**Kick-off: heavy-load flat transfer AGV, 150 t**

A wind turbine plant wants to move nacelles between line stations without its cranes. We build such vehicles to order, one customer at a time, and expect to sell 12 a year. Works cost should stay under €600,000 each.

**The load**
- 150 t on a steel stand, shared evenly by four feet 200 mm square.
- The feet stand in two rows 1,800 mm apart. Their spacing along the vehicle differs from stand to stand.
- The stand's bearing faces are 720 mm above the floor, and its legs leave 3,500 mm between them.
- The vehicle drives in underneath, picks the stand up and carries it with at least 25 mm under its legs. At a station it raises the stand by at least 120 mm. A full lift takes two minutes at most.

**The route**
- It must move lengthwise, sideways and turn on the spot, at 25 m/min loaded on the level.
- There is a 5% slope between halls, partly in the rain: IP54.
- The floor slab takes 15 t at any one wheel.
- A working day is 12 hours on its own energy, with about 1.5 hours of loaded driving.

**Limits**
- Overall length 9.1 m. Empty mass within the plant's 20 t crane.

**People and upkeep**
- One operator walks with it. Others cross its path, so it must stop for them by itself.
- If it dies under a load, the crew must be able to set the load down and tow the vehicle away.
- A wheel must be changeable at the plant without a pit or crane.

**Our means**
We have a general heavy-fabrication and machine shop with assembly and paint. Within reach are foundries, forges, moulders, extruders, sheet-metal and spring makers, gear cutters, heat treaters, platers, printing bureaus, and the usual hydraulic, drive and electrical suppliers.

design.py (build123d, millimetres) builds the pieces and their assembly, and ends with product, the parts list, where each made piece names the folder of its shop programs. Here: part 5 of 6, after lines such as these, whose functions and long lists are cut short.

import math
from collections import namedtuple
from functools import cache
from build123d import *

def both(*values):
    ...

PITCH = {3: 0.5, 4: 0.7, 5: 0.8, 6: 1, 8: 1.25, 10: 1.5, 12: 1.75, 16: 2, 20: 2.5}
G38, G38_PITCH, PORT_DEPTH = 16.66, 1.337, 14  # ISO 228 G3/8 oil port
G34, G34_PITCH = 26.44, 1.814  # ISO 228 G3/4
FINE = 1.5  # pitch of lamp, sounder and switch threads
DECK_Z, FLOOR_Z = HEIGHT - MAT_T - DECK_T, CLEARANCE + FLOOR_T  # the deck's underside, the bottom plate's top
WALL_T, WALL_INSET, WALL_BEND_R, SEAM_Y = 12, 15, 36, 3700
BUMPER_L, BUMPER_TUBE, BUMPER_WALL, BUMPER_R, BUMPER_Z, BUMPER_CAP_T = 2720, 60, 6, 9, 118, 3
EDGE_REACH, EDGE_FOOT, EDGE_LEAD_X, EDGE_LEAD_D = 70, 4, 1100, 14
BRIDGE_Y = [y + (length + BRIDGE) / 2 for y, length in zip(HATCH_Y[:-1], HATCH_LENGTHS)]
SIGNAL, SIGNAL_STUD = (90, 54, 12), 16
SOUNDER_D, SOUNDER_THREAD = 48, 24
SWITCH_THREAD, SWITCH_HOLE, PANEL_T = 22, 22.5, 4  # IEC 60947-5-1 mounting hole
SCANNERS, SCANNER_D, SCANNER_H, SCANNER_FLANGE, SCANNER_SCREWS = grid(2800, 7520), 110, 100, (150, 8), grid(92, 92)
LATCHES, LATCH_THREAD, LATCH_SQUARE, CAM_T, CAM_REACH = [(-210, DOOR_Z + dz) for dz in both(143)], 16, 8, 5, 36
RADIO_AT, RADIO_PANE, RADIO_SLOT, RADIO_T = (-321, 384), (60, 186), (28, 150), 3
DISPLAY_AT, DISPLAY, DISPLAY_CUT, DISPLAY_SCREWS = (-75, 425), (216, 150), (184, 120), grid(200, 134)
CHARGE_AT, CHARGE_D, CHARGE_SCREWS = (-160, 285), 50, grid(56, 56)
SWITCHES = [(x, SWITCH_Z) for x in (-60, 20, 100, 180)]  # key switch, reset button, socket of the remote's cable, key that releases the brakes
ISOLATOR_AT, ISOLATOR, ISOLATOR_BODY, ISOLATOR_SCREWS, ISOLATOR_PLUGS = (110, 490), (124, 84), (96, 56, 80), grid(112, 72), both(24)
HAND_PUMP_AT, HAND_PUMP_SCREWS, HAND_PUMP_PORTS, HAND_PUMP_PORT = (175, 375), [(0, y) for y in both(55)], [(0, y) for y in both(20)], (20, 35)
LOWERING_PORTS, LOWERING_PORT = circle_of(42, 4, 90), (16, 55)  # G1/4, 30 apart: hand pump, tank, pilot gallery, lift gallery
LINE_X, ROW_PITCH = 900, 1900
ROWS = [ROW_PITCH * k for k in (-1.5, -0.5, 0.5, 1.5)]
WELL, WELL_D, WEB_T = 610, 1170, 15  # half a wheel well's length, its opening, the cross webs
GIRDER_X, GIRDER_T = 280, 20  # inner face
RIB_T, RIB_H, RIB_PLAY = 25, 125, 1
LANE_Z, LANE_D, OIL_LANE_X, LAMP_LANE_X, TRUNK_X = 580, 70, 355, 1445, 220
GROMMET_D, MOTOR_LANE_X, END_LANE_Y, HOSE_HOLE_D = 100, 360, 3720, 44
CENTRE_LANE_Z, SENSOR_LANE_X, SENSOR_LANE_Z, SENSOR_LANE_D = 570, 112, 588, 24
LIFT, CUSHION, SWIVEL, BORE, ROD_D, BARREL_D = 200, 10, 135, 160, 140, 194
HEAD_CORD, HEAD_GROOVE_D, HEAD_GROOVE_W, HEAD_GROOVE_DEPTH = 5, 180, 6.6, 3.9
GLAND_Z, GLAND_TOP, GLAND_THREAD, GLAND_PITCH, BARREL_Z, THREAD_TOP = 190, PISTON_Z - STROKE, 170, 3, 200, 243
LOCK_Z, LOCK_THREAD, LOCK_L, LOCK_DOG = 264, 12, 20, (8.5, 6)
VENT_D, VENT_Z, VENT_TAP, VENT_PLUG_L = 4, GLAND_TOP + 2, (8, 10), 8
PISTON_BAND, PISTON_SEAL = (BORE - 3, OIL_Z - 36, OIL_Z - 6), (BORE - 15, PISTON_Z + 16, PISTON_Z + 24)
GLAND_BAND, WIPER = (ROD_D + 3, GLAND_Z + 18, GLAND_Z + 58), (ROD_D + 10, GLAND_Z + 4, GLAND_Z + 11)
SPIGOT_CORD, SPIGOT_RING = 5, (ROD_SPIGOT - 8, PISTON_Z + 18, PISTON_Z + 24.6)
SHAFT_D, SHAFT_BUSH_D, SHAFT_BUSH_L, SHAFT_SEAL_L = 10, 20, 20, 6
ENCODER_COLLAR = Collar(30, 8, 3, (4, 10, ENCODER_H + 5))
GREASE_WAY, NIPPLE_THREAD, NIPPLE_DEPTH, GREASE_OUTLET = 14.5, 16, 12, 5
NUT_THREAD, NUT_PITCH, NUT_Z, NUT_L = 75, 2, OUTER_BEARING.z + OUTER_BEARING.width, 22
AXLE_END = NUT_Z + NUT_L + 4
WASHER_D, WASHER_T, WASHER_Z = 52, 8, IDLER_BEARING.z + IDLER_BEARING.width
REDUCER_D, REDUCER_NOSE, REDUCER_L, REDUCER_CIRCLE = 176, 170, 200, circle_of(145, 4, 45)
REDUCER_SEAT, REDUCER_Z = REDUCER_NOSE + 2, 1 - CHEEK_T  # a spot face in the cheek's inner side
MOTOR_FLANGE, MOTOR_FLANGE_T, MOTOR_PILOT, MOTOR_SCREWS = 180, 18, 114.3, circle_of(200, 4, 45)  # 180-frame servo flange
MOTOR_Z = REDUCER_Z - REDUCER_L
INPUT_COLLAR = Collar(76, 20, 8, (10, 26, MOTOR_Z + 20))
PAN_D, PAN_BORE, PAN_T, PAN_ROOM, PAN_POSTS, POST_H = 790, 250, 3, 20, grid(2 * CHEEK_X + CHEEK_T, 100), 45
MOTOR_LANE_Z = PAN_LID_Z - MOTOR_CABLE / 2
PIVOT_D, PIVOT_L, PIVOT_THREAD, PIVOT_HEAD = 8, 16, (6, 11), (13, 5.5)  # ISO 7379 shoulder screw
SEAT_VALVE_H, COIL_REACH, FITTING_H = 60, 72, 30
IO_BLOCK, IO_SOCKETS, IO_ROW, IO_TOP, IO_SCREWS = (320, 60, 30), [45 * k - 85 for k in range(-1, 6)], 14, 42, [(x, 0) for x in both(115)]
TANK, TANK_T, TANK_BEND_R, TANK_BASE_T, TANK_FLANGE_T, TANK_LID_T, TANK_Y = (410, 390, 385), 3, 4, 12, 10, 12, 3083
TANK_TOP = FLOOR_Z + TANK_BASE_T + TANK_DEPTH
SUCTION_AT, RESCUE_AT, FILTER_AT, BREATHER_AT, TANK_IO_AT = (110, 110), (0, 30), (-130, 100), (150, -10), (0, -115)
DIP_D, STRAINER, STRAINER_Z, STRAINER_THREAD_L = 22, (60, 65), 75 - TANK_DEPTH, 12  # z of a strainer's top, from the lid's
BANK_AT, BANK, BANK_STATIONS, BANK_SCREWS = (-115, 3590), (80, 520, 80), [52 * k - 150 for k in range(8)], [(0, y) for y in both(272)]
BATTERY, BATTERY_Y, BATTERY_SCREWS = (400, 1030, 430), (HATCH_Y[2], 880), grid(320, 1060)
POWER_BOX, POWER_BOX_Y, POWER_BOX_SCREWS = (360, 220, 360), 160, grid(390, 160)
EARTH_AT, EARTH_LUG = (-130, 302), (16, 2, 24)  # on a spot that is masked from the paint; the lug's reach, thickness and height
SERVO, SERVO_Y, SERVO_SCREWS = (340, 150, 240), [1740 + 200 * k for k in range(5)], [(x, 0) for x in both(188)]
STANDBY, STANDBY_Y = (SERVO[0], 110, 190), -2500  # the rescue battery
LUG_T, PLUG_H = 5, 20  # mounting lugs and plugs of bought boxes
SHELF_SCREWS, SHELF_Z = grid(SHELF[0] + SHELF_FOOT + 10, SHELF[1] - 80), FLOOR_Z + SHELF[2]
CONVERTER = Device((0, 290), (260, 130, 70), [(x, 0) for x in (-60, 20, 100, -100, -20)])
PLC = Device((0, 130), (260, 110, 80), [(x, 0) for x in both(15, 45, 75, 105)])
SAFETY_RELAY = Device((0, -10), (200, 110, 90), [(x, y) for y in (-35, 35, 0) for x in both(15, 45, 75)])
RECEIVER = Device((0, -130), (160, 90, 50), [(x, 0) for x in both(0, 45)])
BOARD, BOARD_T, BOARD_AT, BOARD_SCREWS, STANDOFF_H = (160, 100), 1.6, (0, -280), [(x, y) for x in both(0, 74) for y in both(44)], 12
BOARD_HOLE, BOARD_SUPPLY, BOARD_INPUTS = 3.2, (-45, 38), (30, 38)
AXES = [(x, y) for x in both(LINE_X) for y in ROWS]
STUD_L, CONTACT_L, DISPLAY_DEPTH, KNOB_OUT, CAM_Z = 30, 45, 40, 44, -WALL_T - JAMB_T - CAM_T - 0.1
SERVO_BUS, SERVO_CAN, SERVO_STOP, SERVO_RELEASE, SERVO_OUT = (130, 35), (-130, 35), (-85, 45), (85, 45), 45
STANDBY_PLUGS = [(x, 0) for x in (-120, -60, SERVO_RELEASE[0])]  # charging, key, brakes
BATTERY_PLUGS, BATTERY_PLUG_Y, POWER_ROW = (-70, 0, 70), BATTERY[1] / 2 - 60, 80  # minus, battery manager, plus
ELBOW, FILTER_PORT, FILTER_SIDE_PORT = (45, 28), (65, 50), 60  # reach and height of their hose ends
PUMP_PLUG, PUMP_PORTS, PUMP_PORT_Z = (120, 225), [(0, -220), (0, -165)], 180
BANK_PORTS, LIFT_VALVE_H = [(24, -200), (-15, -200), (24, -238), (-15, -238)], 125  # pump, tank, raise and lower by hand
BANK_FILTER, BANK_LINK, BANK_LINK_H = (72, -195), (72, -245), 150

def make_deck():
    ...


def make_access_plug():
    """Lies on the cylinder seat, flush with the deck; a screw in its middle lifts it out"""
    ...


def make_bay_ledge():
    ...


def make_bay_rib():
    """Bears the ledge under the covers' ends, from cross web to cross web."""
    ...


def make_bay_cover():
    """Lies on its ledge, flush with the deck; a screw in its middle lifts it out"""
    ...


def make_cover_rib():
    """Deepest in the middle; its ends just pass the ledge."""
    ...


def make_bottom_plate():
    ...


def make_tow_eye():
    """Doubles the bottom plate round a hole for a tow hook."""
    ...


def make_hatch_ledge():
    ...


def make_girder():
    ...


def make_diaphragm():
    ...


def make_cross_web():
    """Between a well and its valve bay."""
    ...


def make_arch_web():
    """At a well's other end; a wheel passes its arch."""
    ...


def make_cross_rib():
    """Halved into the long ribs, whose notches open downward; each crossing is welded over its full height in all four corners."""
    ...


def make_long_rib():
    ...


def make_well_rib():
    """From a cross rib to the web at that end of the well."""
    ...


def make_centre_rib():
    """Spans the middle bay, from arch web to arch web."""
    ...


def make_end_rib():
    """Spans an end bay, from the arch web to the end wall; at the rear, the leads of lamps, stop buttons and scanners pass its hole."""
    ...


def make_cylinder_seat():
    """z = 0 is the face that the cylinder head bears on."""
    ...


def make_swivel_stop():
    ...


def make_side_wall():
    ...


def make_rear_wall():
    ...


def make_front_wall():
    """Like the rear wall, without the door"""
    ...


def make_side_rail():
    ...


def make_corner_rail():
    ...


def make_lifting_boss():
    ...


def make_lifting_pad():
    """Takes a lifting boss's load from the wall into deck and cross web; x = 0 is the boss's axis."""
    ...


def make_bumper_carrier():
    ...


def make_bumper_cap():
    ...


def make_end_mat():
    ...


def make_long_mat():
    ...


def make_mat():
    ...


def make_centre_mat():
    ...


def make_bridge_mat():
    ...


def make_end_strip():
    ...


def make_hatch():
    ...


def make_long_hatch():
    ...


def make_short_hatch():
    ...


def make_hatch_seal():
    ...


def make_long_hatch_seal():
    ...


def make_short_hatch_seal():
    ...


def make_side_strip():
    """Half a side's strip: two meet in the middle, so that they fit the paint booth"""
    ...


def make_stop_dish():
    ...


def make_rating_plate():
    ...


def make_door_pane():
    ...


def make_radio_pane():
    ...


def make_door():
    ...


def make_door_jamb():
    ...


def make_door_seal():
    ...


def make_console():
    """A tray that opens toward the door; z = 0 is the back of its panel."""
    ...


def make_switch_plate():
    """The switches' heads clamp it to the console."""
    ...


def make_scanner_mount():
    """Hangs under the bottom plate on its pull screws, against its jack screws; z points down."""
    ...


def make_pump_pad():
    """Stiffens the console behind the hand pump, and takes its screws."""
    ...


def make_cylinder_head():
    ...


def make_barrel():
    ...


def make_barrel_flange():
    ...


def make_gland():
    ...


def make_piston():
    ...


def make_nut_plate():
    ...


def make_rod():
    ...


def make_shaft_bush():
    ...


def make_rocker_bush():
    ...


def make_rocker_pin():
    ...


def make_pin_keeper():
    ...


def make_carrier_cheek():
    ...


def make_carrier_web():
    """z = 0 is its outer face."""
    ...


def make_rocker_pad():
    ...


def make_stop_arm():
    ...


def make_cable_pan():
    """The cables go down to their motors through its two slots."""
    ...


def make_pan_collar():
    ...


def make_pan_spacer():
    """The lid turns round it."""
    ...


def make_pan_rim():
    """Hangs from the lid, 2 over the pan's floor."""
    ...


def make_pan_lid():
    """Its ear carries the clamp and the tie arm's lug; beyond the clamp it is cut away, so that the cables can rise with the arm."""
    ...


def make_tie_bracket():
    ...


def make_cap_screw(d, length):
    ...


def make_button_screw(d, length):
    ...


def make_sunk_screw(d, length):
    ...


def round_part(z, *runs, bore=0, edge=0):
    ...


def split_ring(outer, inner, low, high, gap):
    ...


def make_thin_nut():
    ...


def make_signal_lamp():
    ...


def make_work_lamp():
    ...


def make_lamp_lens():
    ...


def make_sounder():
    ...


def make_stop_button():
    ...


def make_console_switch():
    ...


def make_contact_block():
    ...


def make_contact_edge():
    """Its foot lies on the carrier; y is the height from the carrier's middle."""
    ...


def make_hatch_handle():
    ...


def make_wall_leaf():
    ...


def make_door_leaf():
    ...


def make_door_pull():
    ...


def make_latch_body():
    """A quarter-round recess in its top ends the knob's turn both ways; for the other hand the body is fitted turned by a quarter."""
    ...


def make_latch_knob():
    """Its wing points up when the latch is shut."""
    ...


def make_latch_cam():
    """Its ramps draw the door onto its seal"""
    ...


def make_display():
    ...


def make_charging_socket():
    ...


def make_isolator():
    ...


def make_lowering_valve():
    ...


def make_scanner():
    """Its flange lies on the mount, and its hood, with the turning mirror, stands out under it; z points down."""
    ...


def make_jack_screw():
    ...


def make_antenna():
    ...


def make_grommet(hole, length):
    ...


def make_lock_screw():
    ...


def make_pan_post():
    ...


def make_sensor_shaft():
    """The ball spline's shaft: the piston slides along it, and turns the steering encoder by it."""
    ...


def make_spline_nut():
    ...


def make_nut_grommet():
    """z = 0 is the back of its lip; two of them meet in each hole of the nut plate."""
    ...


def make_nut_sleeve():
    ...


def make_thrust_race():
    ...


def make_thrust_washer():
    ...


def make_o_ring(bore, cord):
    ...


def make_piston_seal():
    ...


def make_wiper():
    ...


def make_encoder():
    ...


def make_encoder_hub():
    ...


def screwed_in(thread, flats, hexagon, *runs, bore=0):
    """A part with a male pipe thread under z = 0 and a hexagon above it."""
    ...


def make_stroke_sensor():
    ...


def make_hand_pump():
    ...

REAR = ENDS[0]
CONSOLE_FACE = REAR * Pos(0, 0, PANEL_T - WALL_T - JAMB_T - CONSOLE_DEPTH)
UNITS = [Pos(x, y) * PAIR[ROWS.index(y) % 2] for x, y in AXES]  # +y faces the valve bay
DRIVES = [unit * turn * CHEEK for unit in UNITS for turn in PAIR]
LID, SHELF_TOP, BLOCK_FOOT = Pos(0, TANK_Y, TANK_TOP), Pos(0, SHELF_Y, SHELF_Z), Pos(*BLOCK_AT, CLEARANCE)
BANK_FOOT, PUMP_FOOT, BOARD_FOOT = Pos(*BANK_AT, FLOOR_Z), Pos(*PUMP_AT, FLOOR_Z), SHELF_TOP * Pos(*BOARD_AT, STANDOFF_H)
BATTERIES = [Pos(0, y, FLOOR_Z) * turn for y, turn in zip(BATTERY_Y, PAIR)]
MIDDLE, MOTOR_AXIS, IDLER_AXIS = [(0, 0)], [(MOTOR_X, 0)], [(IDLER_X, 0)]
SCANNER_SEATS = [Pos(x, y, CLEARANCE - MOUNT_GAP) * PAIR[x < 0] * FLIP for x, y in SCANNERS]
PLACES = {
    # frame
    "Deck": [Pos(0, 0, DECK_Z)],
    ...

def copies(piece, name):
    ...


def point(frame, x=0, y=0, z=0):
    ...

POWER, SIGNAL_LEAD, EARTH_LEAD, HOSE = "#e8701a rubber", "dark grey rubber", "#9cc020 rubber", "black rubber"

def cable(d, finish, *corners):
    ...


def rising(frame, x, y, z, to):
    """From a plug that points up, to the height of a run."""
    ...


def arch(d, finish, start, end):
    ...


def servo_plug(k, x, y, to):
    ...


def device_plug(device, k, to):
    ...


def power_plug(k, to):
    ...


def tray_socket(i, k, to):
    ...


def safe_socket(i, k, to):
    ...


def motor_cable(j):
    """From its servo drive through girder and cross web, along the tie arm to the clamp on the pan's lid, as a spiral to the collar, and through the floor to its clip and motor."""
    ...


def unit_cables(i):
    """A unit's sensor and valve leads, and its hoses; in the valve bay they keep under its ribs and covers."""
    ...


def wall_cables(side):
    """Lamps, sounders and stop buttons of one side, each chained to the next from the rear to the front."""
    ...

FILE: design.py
def trunk_cables():
    """Power runs down the right of the centre channel, signals down its left."""
    found, z = [], CENTRE_LANE_Z + 28
    for battery, end in zip(BATTERIES, (-1, 1)):
        for x, d, finish in zip(BATTERY_PLUGS, (14, 8, 14), (POWER, SIGNAL_LEAD, POWER)):
            gate = [(x / 4, BRIDGE_Y[2] + dy, z) for dy in both(50)] * (end < 0)
            found.append(cable(d, finish, *rising(battery, -end * x, BATTERY_PLUG_Y, BATTERY[2] + PLUG_H, z), *gate,
                               *rising(PLACES["Power box"][0], x, end * POWER_ROW, POWER_BOX[2] + PLUG_H, z)[::-1]))
    z = CENTRE_LANE_Z - 5
    for k, x in zip((6, 7), ISOLATOR_PLUGS):
        start, back = power_plug(k, z), lambda out, up=0: point(PLACES["Isolator"][0], x, up, -ISOLATOR_BODY[2] - PLUG_H - out)
        found.append(cable(24, POWER, *start, (start[0].X, BRIDGE_Y[0] - 80, z), back(760, z - ISOLATOR_AT[1]), back(400, z - ISOLATOR_AT[1]), back(120), back(0)))

    def run(d, finish, start, x, ys, end):
        found.append(cable(d, finish, *start, *[(x, y, start[-1].Z) for y in ys], *end[::-1]))

    def behind(at, depth, to, out=70, aside=0):
        """From the back of something on the console, to the height of a run."""
        return [point(CONSOLE_FACE, at[0] + aside, z, -back) for z, back in ((at[1], depth), (at[1], depth + out), (to, depth + out))]

    switch = lambda k, to, aside=0: behind(SWITCHES[k], PANEL_T + CONTACT_L, to, 176, aside)  # past the rescue gear's hoses
    standby = lambda k, to: rising(PLACES["Rescue battery"][0], *STANDBY_PLUGS[k], STANDBY[2] + PLUG_H, to)
    high, low, hop = LANE_Z + 12, LANE_Z - 14, FLOOR_Z + SERVO[2] + PLUG_H + 80
    run(20, POWER, power_plug(0, high), TRUNK_X + 8, (20, -1460), servo_plug(0, *SERVO_BUS, high))
    run(20, POWER, power_plug(1, high), TRUNK_X + 8, (300, 1590), servo_plug(4, SERVO_BUS[0], -SERVO_BUS[1], high))
    run(16, POWER, power_plug(2, low), TRUNK_X + 6, (0, -3600), behind(CHARGE_AT, DISPLAY_DEPTH, low, aside=-8))
    run(10, POWER, power_plug(3, LANE_Z), TRUNK_X - 16, (0, -2760), device_plug(CONVERTER, 2, LANE_Z))
    run(10, SIGNAL_LEAD, power_plug(4, high), -TRUNK_X - 10, (0, -2760), device_plug(SAFETY_RELAY, 1, high))
    found.append(arch(8, EARTH_LEAD, power_plug(5, low - 30), rising(PLACES["Earth lug"][0], EARTH_LUG[0], 0, EARTH_LUG[2], low - 30)))
    run(16, POWER, servo_plug(8, SERVO_OUT, 0, LANE_Z), TRUNK_X, (2690, 3500), rising(PUMP_FOOT, 0, *PUMP_PLUG, LANE_Z))
    for k in (0, 1, 2, 4, 5, 6, 7):
        s = 1 if k > 3 else -1
        found += [arch(d, finish, servo_plug(k, x, s * y, hop), servo_plug(k + 1, x, -s * y, hop)) for d, finish, (x, y) in ((20, POWER, SERVO_BUS), (8, SIGNAL_LEAD, SERVO_CAN), (8, SIGNAL_LEAD, SERVO_STOP))]
        found += [arch(10, SIGNAL_LEAD, servo_plug(k, SERVO_RELEASE[0], s * SERVO_RELEASE[1], hop), servo_plug(k + 1, SERVO_RELEASE[0], -s * SERVO_RELEASE[1], hop))] * (k < 7)
    # the rescue battery: its charging lead, its key, and its chain to the wheels' drives
    run(8, SIGNAL_LEAD, standby(0, LANE_Z), -TRUNK_X + 20, (-2600, -2760), device_plug(CONVERTER, 4, LANE_Z))
    run(6, SIGNAL_LEAD, standby(1, high + 12), -TRUNK_X, (-2600, -2760), switch(3, high + 12))
    found.append(arch(10, SIGNAL_LEAD, standby(2, hop), servo_plug(3, SERVO_RELEASE[0], -SERVO_RELEASE[1], hop)))
    run(10, SIGNAL_LEAD, servo_plug(0, *SERVO_RELEASE, low), TRUNK_X - 12, (-1460, 1600), servo_plug(4, SERVO_RELEASE[0], -SERVO_RELEASE[1], low))
    # the drives' bus, and their stop chain
    run(8, SIGNAL_LEAD, device_plug(PLC, 1, low), -TRUNK_X + 10, (-2760, -2600), servo_plug(3, SERVO_CAN[0], -SERVO_CAN[1], low))
    run(8, SIGNAL_LEAD, servo_plug(0, *SERVO_CAN, low), -TRUNK_X + 10, (-1460, 1600), servo_plug(4, SERVO_CAN[0], -SERVO_CAN[1], low))
    run(8, SIGNAL_LEAD, device_plug(SAFETY_RELAY, 8, high), -TRUNK_X + 10, (-2760, -2600), servo_plug(3, SERVO_STOP[0], -SERVO_STOP[1], high))
    run(8, SIGNAL_LEAD, servo_plug(0, *SERVO_STOP, high), -TRUNK_X + 10, (-1460, 1600), servo_plug(4, SERVO_STOP[0], -SERVO_STOP[1], high))
    # the valves' supply, the input blocks' bus and the safety bus: left rear, right rear, right front, left front; the first two go on to the tank
    tank = lambda k, row, to: rising(PLACES["IO block"][-1], row * IO_SOCKETS[k], -row * IO_ROW, IO_TOP, to)
    for socket_of, k, source, z, dy, (lane_x, lane_z) in ((tray_socket, 0, (SAFETY_RELAY, 7), MOTOR_LANE_Z + 26, 10, (-TRUNK_X, LANE_Z)), (tray_socket, 1, (PLC, 0), MOTOR_LANE_Z - 26, 10, (-TRUNK_X - 10, low)),
                                                          (safe_socket, 1, (SAFETY_RELAY, 13), MOTOR_LANE_Z - 26, 24, (-TRUNK_X - 20, LANE_Z))):
        gate = lambda i, s: [*socket_of(i, k, z), *[Vector(math.copysign(x, AXES[i][0]), math.copysign(ROW_PITCH, AXES[i][1]) + s * dy, z) for x in (500, 220)]]
        lane = lambda *ys: [Vector(lane_x, y, lane_z) for y in ys]
        found += [cable(8, SIGNAL_LEAD, *device_plug(*source, lane_z), *lane(-2760, -2100), *gate(0, -1)[::-1]), arch(8, SIGNAL_LEAD, gate(1, 1), gate(4, -1)),
                  cable(8, SIGNAL_LEAD, *gate(5, 1), *lane(-1460, 1600), *gate(6, -1)[::-1]), arch(8, SIGNAL_LEAD, gate(7, 1), gate(2, -1))]
        if socket_of is tray_socket:
            found.append(cable(8, SIGNAL_LEAD, *gate(3, 1), *lane(2100, 2830), *tank(k, 1, high + 8)[::-1]))
    top = DECK_Z - 13
    for k, station in enumerate(BANK_STATIONS):
        found.append(arch(5, SIGNAL_LEAD, tank(2 + k % 4, 1 - 2 * (k // 4), top), rising(BANK_FOOT, 0, station, BANK[2] + LIFT_VALVE_H, top)))
    found.append(arch(5, SIGNAL_LEAD, tank(6, -1, top), rising(BANK_FOOT, *BANK_LINK, BANK_LINK_H, top)))
    # the scanners; the front ones' leads run down the lamps' lanes
    z = LANE_Z + 28
    for at, seat, k in zip(SCANNERS, SCANNER_SEATS, (6, 12, 11, 17)):
        side, end = (math.copysign(1, v) for v in at)
        y = 20 * end - END_LANE_Y
        along = [(side * LAMP_LANE_X, s * (ROWS[-1] + WELL + 70), LANE_Z) for s in (1, -1)] + [(side * 1300, y, z)] if end > 0 else []
        found.append(cable(8, SIGNAL_LEAD, *rising(seat, 0, 0, -SCANNER_H - PLUG_H, z), *along, (side * 600, y, z), (side * 200, y, z), *device_plug(SAFETY_RELAY, k, z)[::-1]))
    # the controls among themselves
    z = SHELF_Z + 170
    for (this, a), (that, b) in (((CONVERTER, 0), (PLC, 2)), ((CONVERTER, 3), (SAFETY_RELAY, 10)), ((PLC, 3), (SAFETY_RELAY, 9)), ((PLC, 4), (RECEIVER, 2)), ((SAFETY_RELAY, 3), (RECEIVER, 1))):
        found.append(arch(8, SIGNAL_LEAD, device_plug(this, a, z), device_plug(that, b, z)))
    found += [arch(8, SIGNAL_LEAD, device_plug(CONVERTER, 1, z + 20), rising(BOARD_FOOT, *BOARD_SUPPLY, BOARD_T, z + 20)), arch(6, SIGNAL_LEAD, device_plug(PLC, 5, z), rising(BOARD_FOOT, *BOARD_INPUTS, BOARD_T, z)),
              arch(8, SIGNAL_LEAD, device_plug(PLC, 6, z + 20), behind(DISPLAY_AT, DISPLAY_DEPTH, z + 20))]
    # key switch and reset; the remote's socket, with its stop contacts to the safety relay and its commands to the PLC; the charging inlet's pilot and lock
    z = SHELF_Z + 140
    found += [arch(6, SIGNAL_LEAD, device_plug(*plug, z), switch(k, z, aside)) for k, aside, plug in ((0, 0, (SAFETY_RELAY, 2)), (1, 0, (SAFETY_RELAY, 4)), (2, -8, (SAFETY_RELAY, 16)), (2, 8, (PLC, 7)))]
    found.append(arch(6, SIGNAL_LEAD, device_plug(SAFETY_RELAY, 14, z), behind(CHARGE_AT, DISPLAY_DEPTH, z, aside=14)))
    z = LANE_Z + 28
    found.append(cable(5, HOSE, *device_plug(RECEIVER, 0, z), (-200, -END_LANE_Y, z), (-380, -END_LANE_Y, z), (-380, -END_LANE_Y - 100, RADIO_AT[1]), point(REAR, *RADIO_AT, -80), point(REAR, *RADIO_AT, -10)))
    return found


def pack_hoses():
    """The power pack's hoses; those down the right oil lane to the hand pump and its valve; and that valve's tank line, up the left lane to the return filter."""
    bank = lambda k, to: rising(BANK_FOOT, *BANK_PORTS[k], BANK[2] + PLUG_H, to)
    pump = lambda k, to: rising(PUMP_FOOT, *PUMP_PORTS[k], PUMP_PORT_Z, to)
    mouth = lambda at, port: point(LID, at[0], at[1] + port[0], port[1])
    hand = lambda k, out=0: point(PLACES["Hand pump"][0], *HAND_PUMP_PORTS[k], -HAND_PUMP_PORT[1] - out)
    valve = lambda k, out=0: point(PLACES["Lowering valve"][0], *LOWERING_PORTS[k], -LOWERING_PORT[1] - out)
    z, port = LANE_Z - 23, hand(0)
    found = [cable(28, HOSE, mouth(SUCTION_AT, ELBOW), *pump(0, TANK_TOP + ELBOW[1])[::-1]), arch(20, HOSE, pump(1, 370), bank(0, 370)),
             cable(20, HOSE, mouth(FILTER_AT, FILTER_PORT), *bank(1, TANK_TOP + FILTER_PORT[1])[::-1]), cable(10, HOSE, hand(1), hand(1, 60), valve(0, 40), valve(0)),
             cable(16, HOSE, mouth(RESCUE_AT, ELBOW), mouth(RESCUE_AT, (500, ELBOW[1])), (180, END_LANE_Y, z), *[(OIL_LANE_X, y, z) for y in (END_LANE_Y, -END_LANE_Y)],
                   (port.X, -END_LANE_Y, z), (port.X, -END_LANE_Y, port.Z), port)]
    for k, (x, lane_x, y, z, low) in enumerate(((240, OIL_LANE_X - 23, 32, LANE_Z, 420), (255, OIL_LANE_X, -32, LANE_Z + 23, 440))):
        start, port, front, rear = bank(2 + k, low), valve(3 - k), END_LANE_Y - y, -END_LANE_Y - y
        found.append(cable(10, HOSE, *start, (x, start[0].Y, low), (x, front, low), (x, front, z), (lane_x, front, z), (lane_x, rear, z), (x, rear, z), (x, rear, port.Z), (port.X, rear, port.Z), port))
    port, inlet, x, z = valve(1), point(LID, FILTER_AT[0] - FILTER_SIDE_PORT, FILTER_AT[1], FILTER_PORT[1]), -240, LANE_Z - 23
    return found + [cable(10, HOSE, port, (port.X, -END_LANE_Y, port.Z), (x, -END_LANE_Y, port.Z), (x, -END_LANE_Y, z), *[(-OIL_LANE_X, y, z) for y in both(END_LANE_Y)],
                          (x, END_LANE_Y, z), (x, inlet.Y, inlet.Z), inlet)]


def cables():
    return [motor_cable(j) for j in range(len(DRIVES))] + [c for i in range(len(UNITS)) for c in unit_cables(i)] + wall_cables(-1) + wall_cables(1) + trunk_cables() + pack_hoses()


# ================================================================ pieces
S690, S355, S235, CRMO, GEAR_STEEL, BRONZE = "structural steel S690", "structural steel S355", "mild steel S235", "alloy steel 42CrMo4", "case-hardening steel 16MnCr5", "phosphor bronze"
TURNED_STEEL, BEARING_STEEL, ALUMINIUM_SHEET, ACETAL = "free-cutting steel 11SMnPb30", "bearing steel 100Cr6", "aluminium 5052-H32", "acetal (POM)"
RED, HATCH_RED, GREY, UNIT_PAINT, MAT, BLACK = "#a8161d paint", "#c81f28 paint", "#8d9091 paint", "#2b2d30 paint", "#454b4b rubber", "black plastic"
WORK_LAMP, DOOR_HINGE, LATCH = "round LED work lamp 24 V 12 W", "screw-on hinge 50 x 50", "quarter-turn latch with wing knob, stops and friction detent"
ENCODER, IDLER_ROLLERS = "absolute hollow-shaft encoder 58, 16 bit, 24 V, with clamping hub and spring mount", "cylindrical roller bearing NUP 2208 C3"
WHEEL = "polyurethane drive wheel 457 x 254, crowned, 12.5 t"
BALL_SPLINE = "preloaded ball spline 13 with flanged nut, 6 Nm, shaft end ground to 10"
THRUST_BEARING, BALL_JOINT = "thrust ball bearing F10-18M, 2.4 kN", "spherical plain bearing GE 6 FW, maintenance-free"
REDUCER = "planetary reducer 180, two stages, ratio 40, 1500 Nm, splined output on tapered rollers for 40 kN"
MOTOR = "AC servo motor 180 frame, 220 V 3.5 kW, 16.7 Nm to 2000 rpm, 50 Nm peak, 3000 rpm at most, with 24 V 30 Nm brake, absolute encoder and thermal protector"
PUMP = "servo motor pump 220 V 7.5 kW, 32 L/min"
VALVE_BANK = ("valve bank ISO 4401-03: pressure filter 10 micron, relief valve 135 bar, eight proportional valves 24 V 20 W on pilot check and 140 bar port relief valves, "
              "a link valve between the front stations, and for work by hand a lift gallery with a flow regulator and a pilot check valve to each station, and the pilot gallery of these")


def made(folder, material, finish):
    return {"folder": folder, "material": material, "finish": finish}


def bought(name, finish, material, grams, threads=()):
    return {"bought": name, "finish": finish, "material": material, "grams": grams, **({"threads": threads} if threads else {})}


def male(d, pitch, length):
    return [{"male": True, "d": d, "pitch": pitch, "from": [0, 0, 0], "to": [0, 0, -length]}]


def female(d, pitch, places, start, end):
    return [{"male": False, "d": d, "pitch": pitch, "from": [*at, start], "to": [*at, end]} for at in places]


def collar_thread(collar):
    x, y, z = collar.at
    return [{"male": False, "d": collar.screw, "pitch": PITCH[collar.screw], "from": [-0.75, y, z], "to": [-collar.d / 3, y, z]}]


OIL_THREAD, LID_THREAD = male(G38, G38_PITCH, PORT_DEPTH - 2), male(G34, G34_PITCH, TANK_LID_T)
PIVOT_SCREW = bought("shoulder screw ISO 7379 8 x 16, M6", "blackened steel", CRMO, 13,
                     [{"male": True, "d": PIVOT_THREAD[0], "pitch": PITCH[PIVOT_THREAD[0]], "from": [0, 0, -PIVOT_L], "to": [0, 0, -PIVOT_L - PIVOT_THREAD[1]]}])
VALVE_THREADS = OIL_THREAD + female(G38, G38_PITCH, MIDDLE, SEAT_VALVE_H, SEAT_VALVE_H - PORT_DEPTH)
DIP_THREAD = [{"male": True, "d": DIP_D, "pitch": FINE, "from": [0, 0, STRAINER_Z], "to": [0, 0, STRAINER_Z - STRAINER_THREAD_L]}]
PIECES = {
    # frame; it is stress-relieved, faced at its cylinder seats and sprayed as a whole, and the plates that outgrow the paint booth list no coat
    "Deck": made("deck", S690, RED),
    "Bottom plate": made("bottom_plate", S355, RED),
    "Tow eye": made("tow_eye", S355, RED),
    "Hatch ledge": made("hatch_ledge", S355, RED),
    "Bay ledge": made("bay_ledge", S355, RED),
    "Bay rib": made("bay_rib", S690, RED),
    "Girder": made("girder", S355, RED),
    "Diaphragm": made("diaphragm", S355, RED),
    "Cross web": made("cross_web", S355, RED),
    "Arch web": made("arch_web", S355, RED),
    "Cross rib": made("cross_rib", S690, RED),
    "Long rib": made("long_rib", S690, RED),
    "Well rib": made("well_rib", S690, RED),
    "Centre rib": made("centre_rib", S690, RED),
    "End rib": made("end_rib", S690, RED),
    "Cylinder seat": made("cylinder_seat", S355, RED),
    "Swivel stop": made("swivel_stop", S355, RED),
    "Tie bracket": made("tie_bracket", S355, RED),
    "Side wall": made("side_wall", S355, RED),
    "Rear wall": made("rear_wall", S355, RED),
    "Front wall": made("front_wall", S355, RED),
    "Side rail": made("side_rail", S355, RED),
    "Corner rail": made("corner_rail", S355, RED),
    "Lifting boss": made("lifting_boss", S355, RED),
    "Lifting pad": made("lifting_pad", S355, RED),
    "Bumper carrier": made("bumper_carrier", S235, RED),
    "Bumper cap": made("bumper_cap", S235, RED),
    "Door jamb": made("door_jamb", S235, RED),
    "Console": made("console", S235, GREY),
    "Pump pad": made("pump_pad", S235, GREY),
    # the girders' grommets are packed round their cables, to keep the centre channel dry; the packing isn't drawn
    "Grommet": bought("cable bushing for a 100 hole", "black rubber", "rubber EPDM", 45),
    "End grommet": bought("cable bushing for a 100 hole", "black rubber", "rubber EPDM", 45),
    "Well grommet": bought("cable bushing for a 70 hole", "black rubber", "rubber EPDM", 25),
    "Sensor grommet": bought("cable bushing for a 24 hole", "black rubber", "rubber EPDM", 8),
    "Web grommet": bought("cable bushing for a 70 hole", "black rubber", "rubber EPDM", 30),
    "Rib grommet": bought("cable bushing for a 70 hole", "black rubber", "rubber EPDM", 30),
    "Trunk grommet": bought("cable bushing for a 70 hole", "black rubber", "rubber EPDM", 30),
    "Centre grommet": bought("cable bushing for a 100 hole", "black rubber", "rubber EPDM", 45),
    "Lead grommet": bought("cable bushing for a 14 hole", "black rubber", "rubber EPDM", 3),
    # deck covering
    "Access plug": made("access_plug", S355, RED),
    "Bay cover": made("bay_cover", S355, RED),
    "Cover rib": made("cover_rib", S355, RED),
    "End mat": made("end_mat", "rubber NBR", MAT),
    "Long mat": made("long_mat", "rubber NBR", MAT),
    "Mat": made("mat", "rubber NBR", MAT),
    "Centre mat": made("centre_mat", "rubber NBR", MAT),
    "Mat screw": {"bought": "ISO10642 M5x16", "finish": "stainless steel"},
    "Bridge mat": made("bridge_mat", "rubber NBR", MAT),
    "End strip": made("end_strip", "rubber NBR", MAT),
    "Hatch": made("hatch", ALUMINIUM_SHEET, HATCH_RED),
    "Hatch seal": made("hatch_seal", "foam", "black foam"),
    "Long hatch": made("long_hatch", ALUMINIUM_SHEET, HATCH_RED),
    "Long hatch seal": made("long_hatch_seal", "foam", "black foam"),
    "Short hatch": made("short_hatch", ALUMINIUM_SHEET, HATCH_RED),
    "Short hatch seal": made("short_hatch_seal", "foam", "black foam"),
    "Hatch handle": bought("flush lifting handle 120 x 76 with gasket", "#c9c9c6 paint", "zinc", 190),
    "Handle screw": {"bought": "ISO7380 M4x8", "finish": "stainless steel"},
    "Hatch screw": {"bought": "ISO10642 M5x20", "finish": "stainless steel"},
    # wall fittings; lamps, dishes, panes and hub caps are bedded on sealant, which isn't drawn
    "Side strip": made("side_strip", S235, "black paint"),
    "Strip screw": {"bought": "ISO7380 M5x12", "finish": "stainless steel"},
    "Contact edge": bought("safety contact edge 2720 long on its aluminium rail, 8k2", "#4a4c4e rubber", "rubber EPDM", 3200),
    "Edge screw": {"bought": "ISO7380 M6x10", "finish": "stainless steel"},
    "Signal lamp": bought("blue LED signal lamp 24 V 2 W", "#2a55ff plastic", "PC", 70, male(SIGNAL_STUD, FINE, STUD_L)),
    "Lamp nut": {"bought": "ISO4035 M16x1.5"},
    "Work lamp": bought(WORK_LAMP, BLACK, "aluminium A380", 380),
    "Lamp lens": bought(WORK_LAMP, "#e6e9ec plastic", "PC", 40),
    "Lamp screw": {"bought": "ISO7380 M5x16", "finish": "stainless steel"},
    "Sounder": bought("sounder 24 V 1 W", "#2a1418 plastic", "ABS", 30, male(SOUNDER_THREAD, FINE, WALL_T)),
    "Stop dish": made("stop_dish", "PA12", BLACK),
    "Dish screw": {"bought": "ISO7380 M5x12", "finish": "stainless steel"},
    "Stop button": bought("emergency stop mushroom head 40, IEC 60947-5-5", "#c8202a plastic", "PA6", 35, male(SWITCH_THREAD, FINE, 18)),
    "Contact block": bought("contact block with mounting collar, 2 contacts 24 V 3 A", BLACK, "PA6", 40, female(SWITCH_THREAD, FINE, MIDDLE, 0, -20)),
    "Rating plate": made("rating_plate", ALUMINIUM_SHEET, "#a39d92 paint"),
    "Radio pane": made("radio_pane", "acrylic", "#140c12 plastic"),
    "Radio screw": {"bought": "ISO7380 M4x12", "finish": "stainless steel"},
    "Antenna": bought("adhesive 433 MHz antenna", BLACK, "ABS", 30),
    "Scanner": bought("safety laser scanner 275 degrees, 5.5 m, PL d, 24 V 8 W, with range data for navigation", BLACK, "aluminium A380", 1200, female(6, PITCH[6], SCANNER_SCREWS, 0, -SCANNER_FLANGE[1])),
    "Scanner screw": {"bought": "ISO7380 M6x12", "finish": "stainless steel"},
    "Scanner mount": made("scanner_mount", S235, "zinc steel"),
    "Mount screw": {"bought": "ISO4762 M6x25", "finish": "stainless steel"},
    "Jack screw": {"bought": "ISO4026 M6x10", "finish": "stainless steel"},
    # door and console
    "Door": made("door", S235, RED),
    "Door seal": made("door_seal", "foam", "black foam"),
    "Door pane": made("door_pane", "acrylic", "clear"),
    "Pane screw": {"bought": "ISO7380 M4x8", "finish": "stainless steel"},
    "Door pull": bought("finger pull 38 x 48", BLACK, "PA6", 15),
    "Pull screw": {"bought": "ISO7380 M4x8", "finish": "stainless steel"},
    "Door leaf": bought(DOOR_HINGE, "black paint", "zinc", 40),
    "Wall leaf": bought(DOOR_HINGE, "black paint", "zinc", 50),
    "Door leaf screw": {"bought": "ISO7380 M5x10", "finish": "stainless steel"},
    "Wall leaf screw": {"bought": "ISO7380 M5x16", "finish": "stainless steel"},
    "Latch body": bought(LATCH, "black paint", "zinc", 70, male(LATCH_THREAD, FINE, 16)),
    "Latch knob": bought(LATCH, "#f0b428 plastic", "zinc", 50, female(5, PITCH[5], MIDDLE, CAM_Z, CAM_Z + 10)),
    "Latch nut": {"bought": "ISO4035 M16x1.5"},
    "Latch cam": bought("ramped cam 36 for an 8 square latch spindle", "zinc steel", "steel DC01", 30),
    "Cam screw": {"bought": "ISO7380 M5x8", "finish": "stainless steel"},
    "Display": bought("7 inch touch display 24 V 8 W", "#c4c8b8 plastic", "ABS", 700),
    "Charging socket": bought("DC charging inlet 400 V 32 A with shrouded contacts, pilot contact, 24 V plug lock and cap", "#55585a plastic", "PA6", 220),
    "Console screw": {"bought": "ISO7380 M4x10", "finish": "stainless steel"},
    "Switch plate": made("switch_plate", ALUMINIUM_SHEET, "#b4b4ac paint"),
    "Console switch": bought("22 mm control head (key switch, reset, remote socket, hold-to-run key)", "dark grey plastic", "PA6", 30, male(SWITCH_THREAD, FINE, 18)),
    "Isolator": bought("lockable DC switch-disconnector, 2 poles, 500 V 250 A", "dark grey plastic", "PA6-GF30", 1300),
    "Lowering valve": bought("four-port hand valve G1/4, 200 bar, sprung to the middle: raise, rest with both galleries to tank, lower", "zinc steel", TURNED_STEEL, 1200),
    "Hand pump": bought("double-acting panel hand pump 25 cm3 with relief valve 135 bar", "black paint", "cast iron", 2200),
    "Hand pump screw": {"bought": "ISO4762 M8x20"},
    # lift cylinders; here and on the carriers, screws are of class 12.9 and set with threadlocker
    "Cylinder head": made("cylinder_head", S355, UNIT_PAINT),
    "Barrel": made("barrel", S355, UNIT_PAINT),
    "Barrel flange": made("barrel_flange", S355, UNIT_PAINT),
    "Barrel screw": {"bought": "ISO4762 M16x45"},
    "Head ring": {"bought": "ORING 170x5", "material": "rubber NBR"},
    "Gland": made("gland", "ductile iron", "blackened steel"),
    "Piston": made("piston", "ductile iron", "steel"),
    "Rod": made("rod", CRMO, "chrome"),
    "Sensor shaft": bought(BALL_SPLINE, "steel", BEARING_STEEL, 310),
    "Spline nut": bought(BALL_SPLINE, "steel", BEARING_STEEL, 110),
    "Spline screw": {"bought": "ISO4762 M4x12"},
    "Nut plate": made("nut_plate", S235, "steel"),
    "Nut grommet": bought("flanged rubber bush 6 x 10, 60 Shore A", "black rubber", "rubber NBR", 0.5),
    "Nut sleeve": bought("flanged spacer sleeve 4.2 x 6 x 9", "steel", TURNED_STEEL, 2),
    "Sleeve screw": {"bought": "ISO4762 M4x20"},
    "Thrust race": bought(THRUST_BEARING, "steel", BEARING_STEEL, 3.5),
    "Thrust washer": bought(THRUST_BEARING, "steel", BEARING_STEEL, 2),
    "Shaft bush": made("shaft_bush", BRONZE, "bronze"),
    "Piston band": {**bought("fabric bearing strip 30 x 1.5, 100 MPa, cut for a 160 bore", "#7a5a3a plastic", "phenolic laminate", 30), "flexible": True},
    "Gland band": {**bought("fabric bearing strip 40 x 1.5, 100 MPa, cut for a 140 rod", "#7a5a3a plastic", "phenolic laminate", 35), "flexible": True},
    "Piston seal": bought("piston seal 160 x 145 x 7.6", "#2a70c0 plastic", "TPU", 24),
    "Wiper": bought("rod wiper 140 x 150 x 6", "#2a70c0 plastic", "TPU", 14),
    "Head screw": {"bought": "ISO4762 M20x70"},
    "Piston screw": {"bought": "ISO4762 M12x30"},
    "Gland screw": bought("dog-point set screw ISO 4028 M12x20", "blackened steel", CRMO, 13, male(LOCK_THREAD, PITCH[LOCK_THREAD], LOCK_L - LOCK_DOG[1])),
    "Vent plug": bought("flush breather plug M8 with filter mesh", "brass", "brass C360", 2, male(VENT_TAP[0], PITCH[VENT_TAP[0]], VENT_PLUG_L)),
    "Spigot ring": {"bought": "ORING 92x5", "material": "rubber NBR"},
    "Shaft seal": bought("rotary pressure seal 10 x 20 x 6 with backup ring, 250 bar", "black rubber", "rubber NBR", 2),
    "Steering encoder": bought(ENCODER, "aluminium", "aluminium 6061-T6", 190),
    "Encoder hub": bought(ENCODER, "steel", "stainless steel 303", 60, collar_thread(ENCODER_COLLAR)),
    "Collar screw": {"bought": "ISO4762 M3x12"},
    "Encoder screw": {"bought": "ISO4762 M4x10"},
    "Stroke sensor": bought("two-channel microwave piston position sensor, PL d, 24 V, G3/8", "stainless steel", "stainless steel 303", 90, OIL_THREAD),
    "Burst valve": bought("hose burst valve G3/8", "zinc steel", TURNED_STEEL, 150, OIL_THREAD),
    # rockers and carriers
    "Rocker bush": made("rocker_bush", BRONZE, "bronze"),
    "Rocker pin": made("rocker_pin", CRMO, "steel"),
    "Grease nipple": bought("button-head grease nipple DIN 3404 M16x1.5", "zinc steel", TURNED_STEEL, 25, male(NIPPLE_THREAD, FINE, 7)),
    "Pin keeper": made("pin_keeper", S355, "zinc steel"),
    "Keeper screw": {"bought": "ISO4762 M10x25"},
    "Carrier web": made("carrier_web", S355, UNIT_PAINT),
    "Carrier cheek": made("carrier_cheek", S355, UNIT_PAINT),
    "Rocker pad": made("rocker_pad", S355, UNIT_PAINT),
    "Stop arm": made("stop_arm", S355, UNIT_PAINT),
    # cable pans and tie arms
    "Pan post": bought("hexagon spacer M6 x 45, male and female", "zinc steel", TURNED_STEEL, 50, male(6, PITCH[6], 10) + female(6, PITCH[6], MIDDLE, POST_H, POST_H - 14)),
    "Cable pan": made("cable_pan", S235, UNIT_PAINT),
    "Pan collar": made("pan_collar", ACETAL, "white plastic"),
    "Pan spacer": made("pan_spacer", ACETAL, "white plastic"),
    "Pan lid": made("pan_lid", S235, UNIT_PAINT),
    "Pan rim": made("pan_rim", S235, UNIT_PAINT),
    "Pan keeper": made("pan_keeper", S235, "zinc steel"),
    "Pan screw": {"bought": "ISO7380 M6x40"},
    "Pan clip": bought("cable P-clip 16", BLACK, "PA6", 3),
    "Clip screw": {"bought": "ISO7380 M4x8"},
    "Cable clamp": bought("twin saddle clamp 2 x 16", BLACK, "PA6", 15),
    "Clamp screw": {"bought": "ISO4762 M5x16"},
    "Tie lug": made("tie_lug", S235, UNIT_PAINT),
    "Tie ball": bought(BALL_JOINT, "steel", BEARING_STEEL, 5),
    "Ball ring": bought(BALL_JOINT, "steel", BEARING_STEEL, 3),
    "Tie screw": {"bought": "ISO4762 M6x20"},
    "Tie arm": made("tie_arm", S235, UNIT_PAINT),
    "Cable guide": bought("twin clamp 2 x 18, DIN 3015-3", "green plastic", "PP", 25),
    "Guide screw": {"bought": "ISO4762 M6x25"},
    "Tie knuckle": made("tie_knuckle", BRONZE, "bronze"),
    "Knuckle screw": PIVOT_SCREW,
    "Pivot screw": PIVOT_SCREW,
    "Pivot nut": {"bought": "ISO7040 M6"},
    # wheel drives
    "Stub axle": made("stub_axle", CRMO, "steel"),
    "Axle screw": {"bought": "ISO4762 M16x45"},
    "Hub": made("hub", "steel C45", "blackened steel"),
    "Hub cap": made("hub_cap", "aluminium 6061-T6", "aluminium"),
    "Cap screw": {"bought": "ISO4762 M6x20"},
    "Inner cone": bought("tapered roller bearing 32020 X", "steel", BEARING_STEEL, 1350),
    "Inner cup": bought("tapered roller bearing 32020 X", "steel", BEARING_STEEL, 550),
    "Outer cone": bought("tapered roller bearing 32016 X", "steel", BEARING_STEEL, 900),
    "Outer cup": bought("tapered roller bearing 32016 X", "steel", BEARING_STEEL, 370),
    "Locknut": bought("precision locknut M75x2 with locking pins", "blackened steel", "steel C45", 500, female(NUT_THREAD, NUT_PITCH, MIDDLE, 0, NUT_L)),
    "Wheel gear": made("wheel_gear", GEAR_STEEL, "steel"),
    "Idler": made("idler", GEAR_STEEL, "steel"),
    "Pinion": made("pinion", GEAR_STEEL, "steel"),
    "Gear screw": {"bought": "ISO4762 M12x40"},
    "Idler pin": made("idler_pin", CRMO, "steel"),
    "Idler inner ring": bought(IDLER_ROLLERS, "steel", BEARING_STEEL, 310),
    "Idler outer ring": bought(IDLER_ROLLERS, "steel", BEARING_STEEL, 200),
    "Circlip": {**bought("circlip DIN 472 80 x 2.5", "blackened steel", "spring steel", 22), "flexible": True},
    "Idler washer": made("end_washer", "steel C45", "blackened steel"),
    "Idler screw": {"bought": "ISO10642 M10x25"},
    "Pin washer": made("end_washer", "steel C45", "blackened steel"),
    "Pin screw": {"bought": "ISO10642 M10x25"},
    "Pinion washer": made("end_washer", "steel C45", "blackened steel"),
    "Pinion screw": {"bought": "ISO10642 M10x25"},
    "Gear case": made("gear_case", "cast iron", UNIT_PAINT),
    "Case gasket": made("case_gasket", "rubber NBR", "black rubber"),
    "Case screw": {"bought": "ISO4762 M8x25"},
    "Case dowel": {"bought": "ISO2338 8x24"},
    "Hub seal": bought("radial shaft seal 250 x 280 x 15", "black rubber", "rubber NBR", 330),
    "Wheel core": bought(WHEEL, UNIT_PAINT, "ductile iron", 62000),
    "Tyre": bought(WHEEL, "#a5683c rubber", "TPU", 12500),
    "Wheel bolt": {"bought": "ISO4762 M16x50"},
    "Reducer": bought(REDUCER, "#d8381e paint", CRMO, 22000, female(12, PITCH[12], REDUCER_CIRCLE, REDUCER_Z, REDUCER_Z - 24) + female(12, PITCH[12], MOTOR_SCREWS, MOTOR_Z, MOTOR_Z + 30)),
    "Reducer output": bought(REDUCER, "steel", CRMO, 6000, female(10, PITCH[10], MIDDLE, WASHER_Z - 1, WASHER_Z - 23)),
    "Reducer input": bought(REDUCER, "steel", CRMO, 2500, collar_thread(INPUT_COLLAR)),
    "Input screw": {"bought": "ISO4762 M8x30"},
    "Reducer screw": {"bought": "ISO4762 M12x40"},
    "Motor": bought(MOTOR, "black paint", "aluminium A380", 16500),
    "Rotor": bought(MOTOR, "steel", "steel C45", 7500),
    "Motor screw": {"bought": "ISO4762 M12x40"},
    # valve stations
    "Valve tray": made("valve_tray", S235, RED),
    "Tray screw": {"bought": "ISO4762 M10x25"},
    "Valve block": made("valve_block", "steel C45", "zinc steel"),
    "Block screw": {"bought": "ISO4762 M8x60"},

    "Seat valve": bought("2/2 solenoid seat valve G3/8, 250 bar, 24 V 8 W, closed without current", "zinc steel", TURNED_STEEL, 750, VALVE_THREADS),
    "Accumulator valve": bought("accumulator safety block G3/8, 250 bar: solenoid seat valve 24 V 8 W with free outflow, relief valve and test coupling", "zinc steel", TURNED_STEEL, 900, VALVE_THREADS),
    "Accumulator": bought("diaphragm accumulator 1.4 L, 210 bar, precharged to 40 bar", "#1f3f8f paint", S355, 4200, OIL_THREAD),
    "Hose fitting": bought("hose fitting G3/8", "zinc steel", TURNED_STEEL, 60, OIL_THREAD),
    "Pressure transducer": bought("pressure transducer 250 bar, 24 V, G3/8", "stainless steel", "stainless steel 303", 120, OIL_THREAD),
    "IO block": bought("CAN input and output block IP67, 14 x M12, outputs on a supply of their own, 24 V 16 A, short-circuit proof", "#e0b020 plastic", "PA6-GF30", 600),
    "IO screw": {"bought": "ISO4762 M5x35"},
    "Safety block": bought("safety input block IP67, PL e, 24 V 2 W, 4 x M12: two two-channel sensors and the safety bus", "#f0c020 plastic", "PA6-GF30", 250),
    "Safety block screw": {"bought": "ISO4762 M5x35"},
    # power pack
    "Tank base": made("tank_base", S235, GREY),
    "Tank wall": made("tank_wall", S235, GREY),
    "Tank flange": made("tank_flange", S235, GREY),
    "Lid gasket": made("lid_gasket", "rubber NBR", "black rubber"),
    "Tank lid": made("tank_lid", S235, GREY),
    "Lid screw": {"bought": "ISO4762 M6x25"},
    "Drain plug": bought("magnetic drain plug G3/8 with seal", "zinc steel", TURNED_STEEL, 40, OIL_THREAD),
    "Tank screw": {"bought": "ISO4762 M8x25"},
    "Suction elbow": bought("suction elbow G3/4 with dip tube", "zinc steel", TURNED_STEEL, 800, LID_THREAD + DIP_THREAD),
    "Strainer": bought("suction strainer 125 micron, 40 L/min", "stainless steel", "stainless steel 304", 150, female(DIP_D, FINE, MIDDLE, 0, -STRAINER_THREAD_L)),
    "Return filter": bought("return filter 10 micron, 40 L/min, G3/4, with a second inlet G1/4", "aluminium", "aluminium A380", 1100, LID_THREAD),
    "Filler breather": bought("filler breather G3/4 with dipstick", BLACK, "PA6", 60, LID_THREAD),
    "Pump motor": bought(PUMP, "black paint", "aluminium A380", 42000),
    "Gear pump": bought(PUMP, "aluminium", "aluminium 6061-T6", 4500),
    "Pump screw": {"bought": "ISO4762 M10x25"},
    "Valve bank": bought(VALVE_BANK, "#1f3f8f paint", "ductile iron", 50000),
    # electrics
    "Battery": bought("lithium iron phosphate battery 307 V 100 Ah with protection, manager and thermistors", "#3f8f4f paint", "steel DC01", 290000),
    "Battery screw": {"bought": "ISO4762 M12x25"},
    "Power box": bought("battery power box 400 V 250 A: fuses, precharge, two main contactors, two-pole charge contactor, insulation monitor", GREY, "steel DC01", 23000),
    "Earth lug": bought("angled cable lug 16 mm2, M8", "tin", "copper", 12),
    "Earth screw": {"bought": "ISO4762 M8x20"},
    "Servo drive": bought("two-axis servo drive 310 V DC, 2 x 30 A (60 A peak), with overload trip, 24 V brake supply, input for brake release without bus voltage, safe torque off, safe brake control and safely limited speed", "dark grey paint", "aluminium 6063-T6", 9500),
    "Rescue battery": bought("lithium iron phosphate battery 24 V 40 Ah with protection, thermistor, 2 A charger, fuse and 25 A output relay", "#3f8f4f paint", "steel DC01", 11000),
    "Lug screw": {"bought": "ISO4762 M8x20"},
    "Control shelf": made("control_shelf", S235, "zinc steel"),
    "Shelf screw": {"bought": "ISO4762 M8x20"},
    "Converter": bought("isolated DC converter 307 V to 24 V 1000 W with fused outputs", "aluminium", "aluminium 6063-T6", 3200),
    "Controller": bought("motion and navigation PLC 24 V 15 W with CAN", "dark grey plastic", "PC-ABS V0", 1200),
    "Safety relay": bought("programmable two-channel safety relay 24 V 16 A with inputs for four scanners, two 8k2 edges and a safety bus", "#f0c020 plastic", "PC-ABS V0", 700),
    "Radio receiver": bought("radio control receiver 24 V 5 W", "#e8701a plastic", "PC-ABS V0", 500),
    "Device screw": {"bought": "ISO4762 M5x10"},
    "Board spacer": bought("nylon spacer 6 x 3.2 x 12", "white plastic", "PA6", 0.3),
    "Signal board": made("signal_board", "FR4", "green"),
    "Board screw": {"bought": "ISO4762 M3x18"},
}
PIECES["Gland"]["threads"] = [{"male": True, "d": GLAND_THREAD, "pitch": GLAND_PITCH, "from": [0, 0, THREAD_TOP - 1], "to": [0, 0, BARREL_Z + 6]}]
PIECES["Barrel"]["threads"] = female(GLAND_THREAD, GLAND_PITCH, MIDDLE, BARREL_Z, THREAD_TOP)
PIECES["Stub axle"]["threads"] = [{"male": True, "d": NUT_THREAD, "pitch": NUT_PITCH, "from": [0, 0, AXLE_END], "to": [0, 0, NUT_Z + 2]}]

if __name__ == "__main__":
    assembly = Compound(children=[
        *copies(make_deck(), "Deck"),  # Deck
        *copies(make_bottom_plate(), "Bottom plate"),  # Bottom plate
        *copies(make_tow_eye(), "Tow eye"),  # Tow eye
        *copies(make_hatch_ledge(), "Hatch ledge"),  # Hatch ledge
        *copies(make_bay_ledge(), "Bay ledge"),  # Bay ledge
        *copies(make_bay_rib(), "Bay rib"),  # Bay rib
        *copies(make_girder(), "Girder"),  # Girder
        *copies(make_diaphragm(), "Diaphragm"),  # Diaphragm
        *copies(make_cross_web(), "Cross web"),  # Cross web
        *copies(make_arch_web(), "Arch web"),  # Arch web
        *copies(make_cross_rib(), "Cross rib"),  # Cross rib
        *copies(make_long_rib(), "Long rib"),  # Long rib
        *copies(make_well_rib(), "Well rib"),  # Well rib
        *copies(make_centre_rib(), "Centre rib"),  # Centre rib
        *copies(make_end_rib(), "End rib"),  # End rib
        *copies(make_cylinder_seat(), "Cylinder seat"),  # Cylinder seat
        *copies(make_swivel_stop(), "Swivel stop"),  # Swivel stop
        *copies(make_tie_bracket(), "Tie bracket"),  # Tie bracket
        *copies(make_side_wall(), "Side wall"),  # Side wall
        *copies(make_rear_wall(), "Rear wall"),  # Rear wall
        *copies(make_front_wall(), "Front wall"),  # Front wall
        *copies(make_side_rail(), "Side rail"),  # Side rail
        *copies(make_corner_rail(), "Corner rail"),  # Corner rail
        *copies(make_lifting_boss(), "Lifting boss"),  # Lifting boss
        *copies(make_lifting_pad(), "Lifting pad"),  # Lifting pad
        *copies(make_bumper_carrier(), "Bumper carrier"),  # Bumper carrier
        *copies(make_bumper_cap(), "Bumper cap"),  # Bumper cap
        *copies(make_door_jamb(), "Door jamb"),  # Door jamb
        *copies(make_console(), "Console"),  # Console
        *copies(make_pump_pad(), "Pump pad"),  # Pump pad
        *copies(make_grommet(GROMMET_D, GIRDER_T), "Grommet"),  # Grommet
        *copies(make_grommet(GROMMET_D, RIB_T), "End grommet"),  # End grommet
        *copies(make_grommet(LANE_D, WEB_T), "Well grommet"),  # Well grommet
        *copies(make_grommet(SENSOR_LANE_D, RIB_T), "Sensor grommet"),  # Sensor grommet
        *copies(make_grommet(LANE_D, RIB_T), "Web grommet"),  # Web grommet
        *copies(make_grommet(LANE_D, RIB_T), "Rib grommet"),  # Rib grommet
        *copies(make_grommet(LANE_D, RIB_T), "Trunk grommet"),  # Trunk grommet
        *copies(make_grommet(GROMMET_D, GIRDER_T), "Centre grommet"),  # Centre grommet
        *copies(make_grommet(EDGE_LEAD_D, WALL_T + BUMPER_WALL), "Lead grommet"),  # Lead grommet
        *copies(make_access_plug(), "Access plug"),  # Access plug
        *copies(make_bay_cover(), "Bay cover"),  # Bay cover
        *copies(make_cover_rib(), "Cover rib"),  # Cover rib
        *copies(make_end_mat(), "End mat"),  # End mat
        *copies(make_long_mat(), "Long mat"),  # Long mat
        *copies(make_mat(), "Mat"),  # Mat
        *copies(make_centre_mat(), "Centre mat"),  # Centre mat
        *copies(make_sunk_screw(5, 16), "Mat screw"),  # Mat screw
        *copies(make_bridge_mat(), "Bridge mat"),  # Bridge mat
        *copies(make_end_strip(), "End strip"),  # End strip
        *copies(make_hatch(), "Hatch"),  # Hatch
        *copies(make_hatch_seal(), "Hatch seal"),  # Hatch seal
        *copies(make_long_hatch(), "Long hatch"),  # Long hatch
        *copies(make_long_hatch_seal(), "Long hatch seal"),  # Long hatch seal
        *copies(make_short_hatch(), "Short hatch"),  # Short hatch
        *copies(make_short_hatch_seal(), "Short hatch seal"),  # Short hatch seal
        *copies(make_hatch_handle(), "Hatch handle"),  # Hatch handle
        *copies(make_button_screw(4, 8), "Handle screw"),  # Handle screw
        *copies(make_sunk_screw(5, 20), "Hatch screw"),  # Hatch screw
        *copies(make_side_strip(), "Side strip"),  # Side strip
        *copies(make_button_screw(5, 12), "Strip screw"),  # Strip screw
        *copies(make_contact_edge(), "Contact edge"),  # Contact edge
        *copies(make_button_screw(6, 10), "Edge screw"),  # Edge screw
        *copies(make_signal_lamp(), "Signal lamp"),  # Signal lamp
        *copies(make_thin_nut(), "Lamp nut"),  # Lamp nut
        *copies(make_work_lamp(), "Work lamp"),  # Work lamp
        *copies(make_lamp_lens(), "Lamp lens"),  # Lamp lens
        *copies(make_button_screw(5, 16), "Lamp screw"),  # Lamp screw
        *copies(make_sounder(), "Sounder"),  # Sounder
        *copies(make_stop_dish(), "Stop dish"),  # Stop dish
        *copies(make_button_screw(5, 12), "Dish screw"),  # Dish screw
        *copies(make_stop_button(), "Stop button"),  # Stop button
        *copies(make_contact_block(), "Contact block"),  # Contact block
        *copies(make_rating_plate(), "Rating plate"),  # Rating plate
        *copies(make_radio_pane(), "Radio pane"),  # Radio pane
        *copies(make_button_screw(4, 12), "Radio screw"),  # Radio screw
        *copies(make_antenna(), "Antenna"),  # Antenna
        *copies(make_scanner(), "Scanner"),  # Scanner
        *copies(make_button_screw(6, 12), "Scanner screw"),  # Scanner screw
        *copies(make_scanner_mount(), "Scanner mount"),  # Scanner mount
        *copies(make_cap_screw(6, 25), "Mount screw"),  # Mount screw
        *copies(make_jack_screw(), "Jack screw"),  # Jack screw
        *copies(make_door(), "Door"),  # Door
        *copies(make_door_seal(), "Door seal"),  # Door seal
        *copies(make_door_pane(), "Door pane"),  # Door pane
        *copies(make_button_screw(4, 8), "Pane screw"),  # Pane screw
        *copies(make_door_pull(), "Door pull"),  # Door pull
        *copies(make_button_screw(4, 8), "Pull screw"),  # Pull screw
        *copies(make_door_leaf(), "Door leaf"),  # Door leaf
        *copies(make_wall_leaf(), "Wall leaf"),  # Wall leaf
        *copies(make_button_screw(5, 10), "Door leaf screw"),  # Door leaf screw
        *copies(make_button_screw(5, 16), "Wall leaf screw"),  # Wall leaf screw
        *copies(make_latch_body(), "Latch body"),  # Latch body
        *copies(make_latch_knob(), "Latch knob"),  # Latch knob
        *copies(make_thin_nut(), "Latch nut"),  # Latch nut
        *copies(make_latch_cam(), "Latch cam"),  # Latch cam
        *copies(make_button_screw(5, 8), "Cam screw"),  # Cam screw
        *copies(make_display(), "Display"),  # Display
        *copies(make_charging_socket(), "Charging socket"),  # Charging socket
        *copies(make_button_screw(4, 10), "Console screw"),  # Console screw
        *copies(make_switch_plate(), "Switch plate"),  # Switch plate
        *copies(make_console_switch(), "Console switch"),  # Console switch
        *copies(make_isolator(), "Isolator"),  # Isolator
        *copies(make_lowering_valve(), "Lowering valve"),  # Lowering valve
        *copies(make_hand_pump(), "Hand pump"),  # Hand pump
        *copies(make_cap_screw(8, 20), "Hand pump screw"),  # Hand pump screw
        *copies(make_cylinder_head(), "Cylinder head"),  # Cylinder head
        *copies(make_barrel(), "Barrel"),  # Barrel
        *copies(make_barrel_flange(), "Barrel flange"),  # Barrel flange
        *copies(make_cap_screw(16, 45), "Barrel screw"),  # Barrel screw
        *copies(make_o_ring(HEAD_GROOVE_D - 2 * HEAD_CORD, HEAD_CORD), "Head ring"),  # Head ring
        *copies(make_gland(), "Gland"),  # Gland
        *copies(make_piston(), "Piston"),  # Piston
        *copies(make_rod(), "Rod"),  # Rod
        *copies(make_sensor_shaft(), "Sensor shaft"),  # Sensor shaft
        *copies(make_spline_nut(), "Spline nut"),  # Spline nut
        *copies(make_cap_screw(4, 12), "Spline screw"),  # Spline screw
        *copies(make_nut_plate(), "Nut plate"),  # Nut plate
        *copies(make_nut_grommet(), "Nut grommet"),  # Nut grommet
        *copies(make_nut_sleeve(), "Nut sleeve"),  # Nut sleeve
        *copies(make_cap_screw(4, 20), "Sleeve screw"),  # Sleeve screw
        *copies(make_thrust_race(), "Thrust race"),  # Thrust race
        *copies(make_thrust_washer(), "Thrust washer"),  # Thrust washer
        *copies(make_shaft_bush(), "Shaft bush"),  # Shaft bush
        *copies(split_ring(BORE - 0.08, PISTON_BAND[0], PISTON_BAND[1] + 0.1, PISTON_BAND[2] - 0.1, 4), "Piston band"),  # Piston band
        *copies(split_ring(GLAND_BAND[0], ROD_D, GLAND_BAND[1] + 0.1, GLAND_BAND[2] - 0.1, 4), "Gland band"),  # Gland band
        *copies(make_piston_seal(), "Piston seal"),  # Piston seal
        *copies(make_wiper(), "Wiper"),  # Wiper
        *copies(make_cap_screw(20, 70), "Head screw"),  # Head screw
        *copies(make_cap_screw(12, 30), "Piston screw"),  # Piston screw
        *copies(make_lock_screw(), "Gland screw"),  # Gland screw
        *copies(round_part(-VENT_PLUG_L, (VENT_TAP[0], 0), bore=VENT_D), "Vent plug"),  # Vent plug
        *copies(make_o_ring(SPIGOT_RING[0], SPIGOT_CORD), "Spigot ring"),  # Spigot ring
        *copies(round_part(0, (SHAFT_BUSH_D + 0.3, SHAFT_SEAL_L), bore=SHAFT_D - 1), "Shaft seal"),  # Shaft seal
        *copies(make_encoder(), "Steering encoder"),  # Steering encoder
        *copies(make_encoder_hub(), "Encoder hub"),  # Encoder hub
        *copies(make_cap_screw(3, 12), "Collar screw"),  # Collar screw
        *copies(make_cap_screw(4, 10), "Encoder screw"),  # Encoder screw
        *copies(make_stroke_sensor(), "Stroke sensor"),  # Stroke sensor
        *copies(screwed_in(G38, 24, 18, (20, 2 * FITTING_H), bore=8), "Burst valve"),  # Burst valve
        *copies(make_rocker_bush(), "Rocker bush"),  # Rocker bush
        *copies(make_rocker_pin(), "Rocker pin"),  # Rocker pin
        *copies(round_part(-7, (NIPPLE_THREAD, 0), (19, 5), (9, 9), (16, 12)), "Grease nipple"),  # Grease nipple
        *copies(make_pin_keeper(), "Pin keeper"),  # Pin keeper
        *copies(make_cap_screw(10, 25), "Keeper screw"),  # Keeper screw
        *copies(make_carrier_web(), "Carrier web"),  # Carrier web
        *copies(make_carrier_cheek(), "Carrier cheek"),  # Carrier cheek
        *copies(make_rocker_pad(), "Rocker pad"),  # Rocker pad
        *copies(make_stop_arm(), "Stop arm"),  # Stop arm
        *copies(make_pan_post(), "Pan post"),  # Pan post
        *copies(make_cable_pan(), "Cable pan"),  # Cable pan
        *copies(make_pan_collar(), "Pan collar"),  # Pan collar
        *copies(make_pan_spacer(), "Pan spacer"),  # Pan spacer
        *copies(make_pan_lid(), "Pan lid"),  # Pan lid
        *copies(make_pan_rim(), "Pan rim"),  # Pan rim
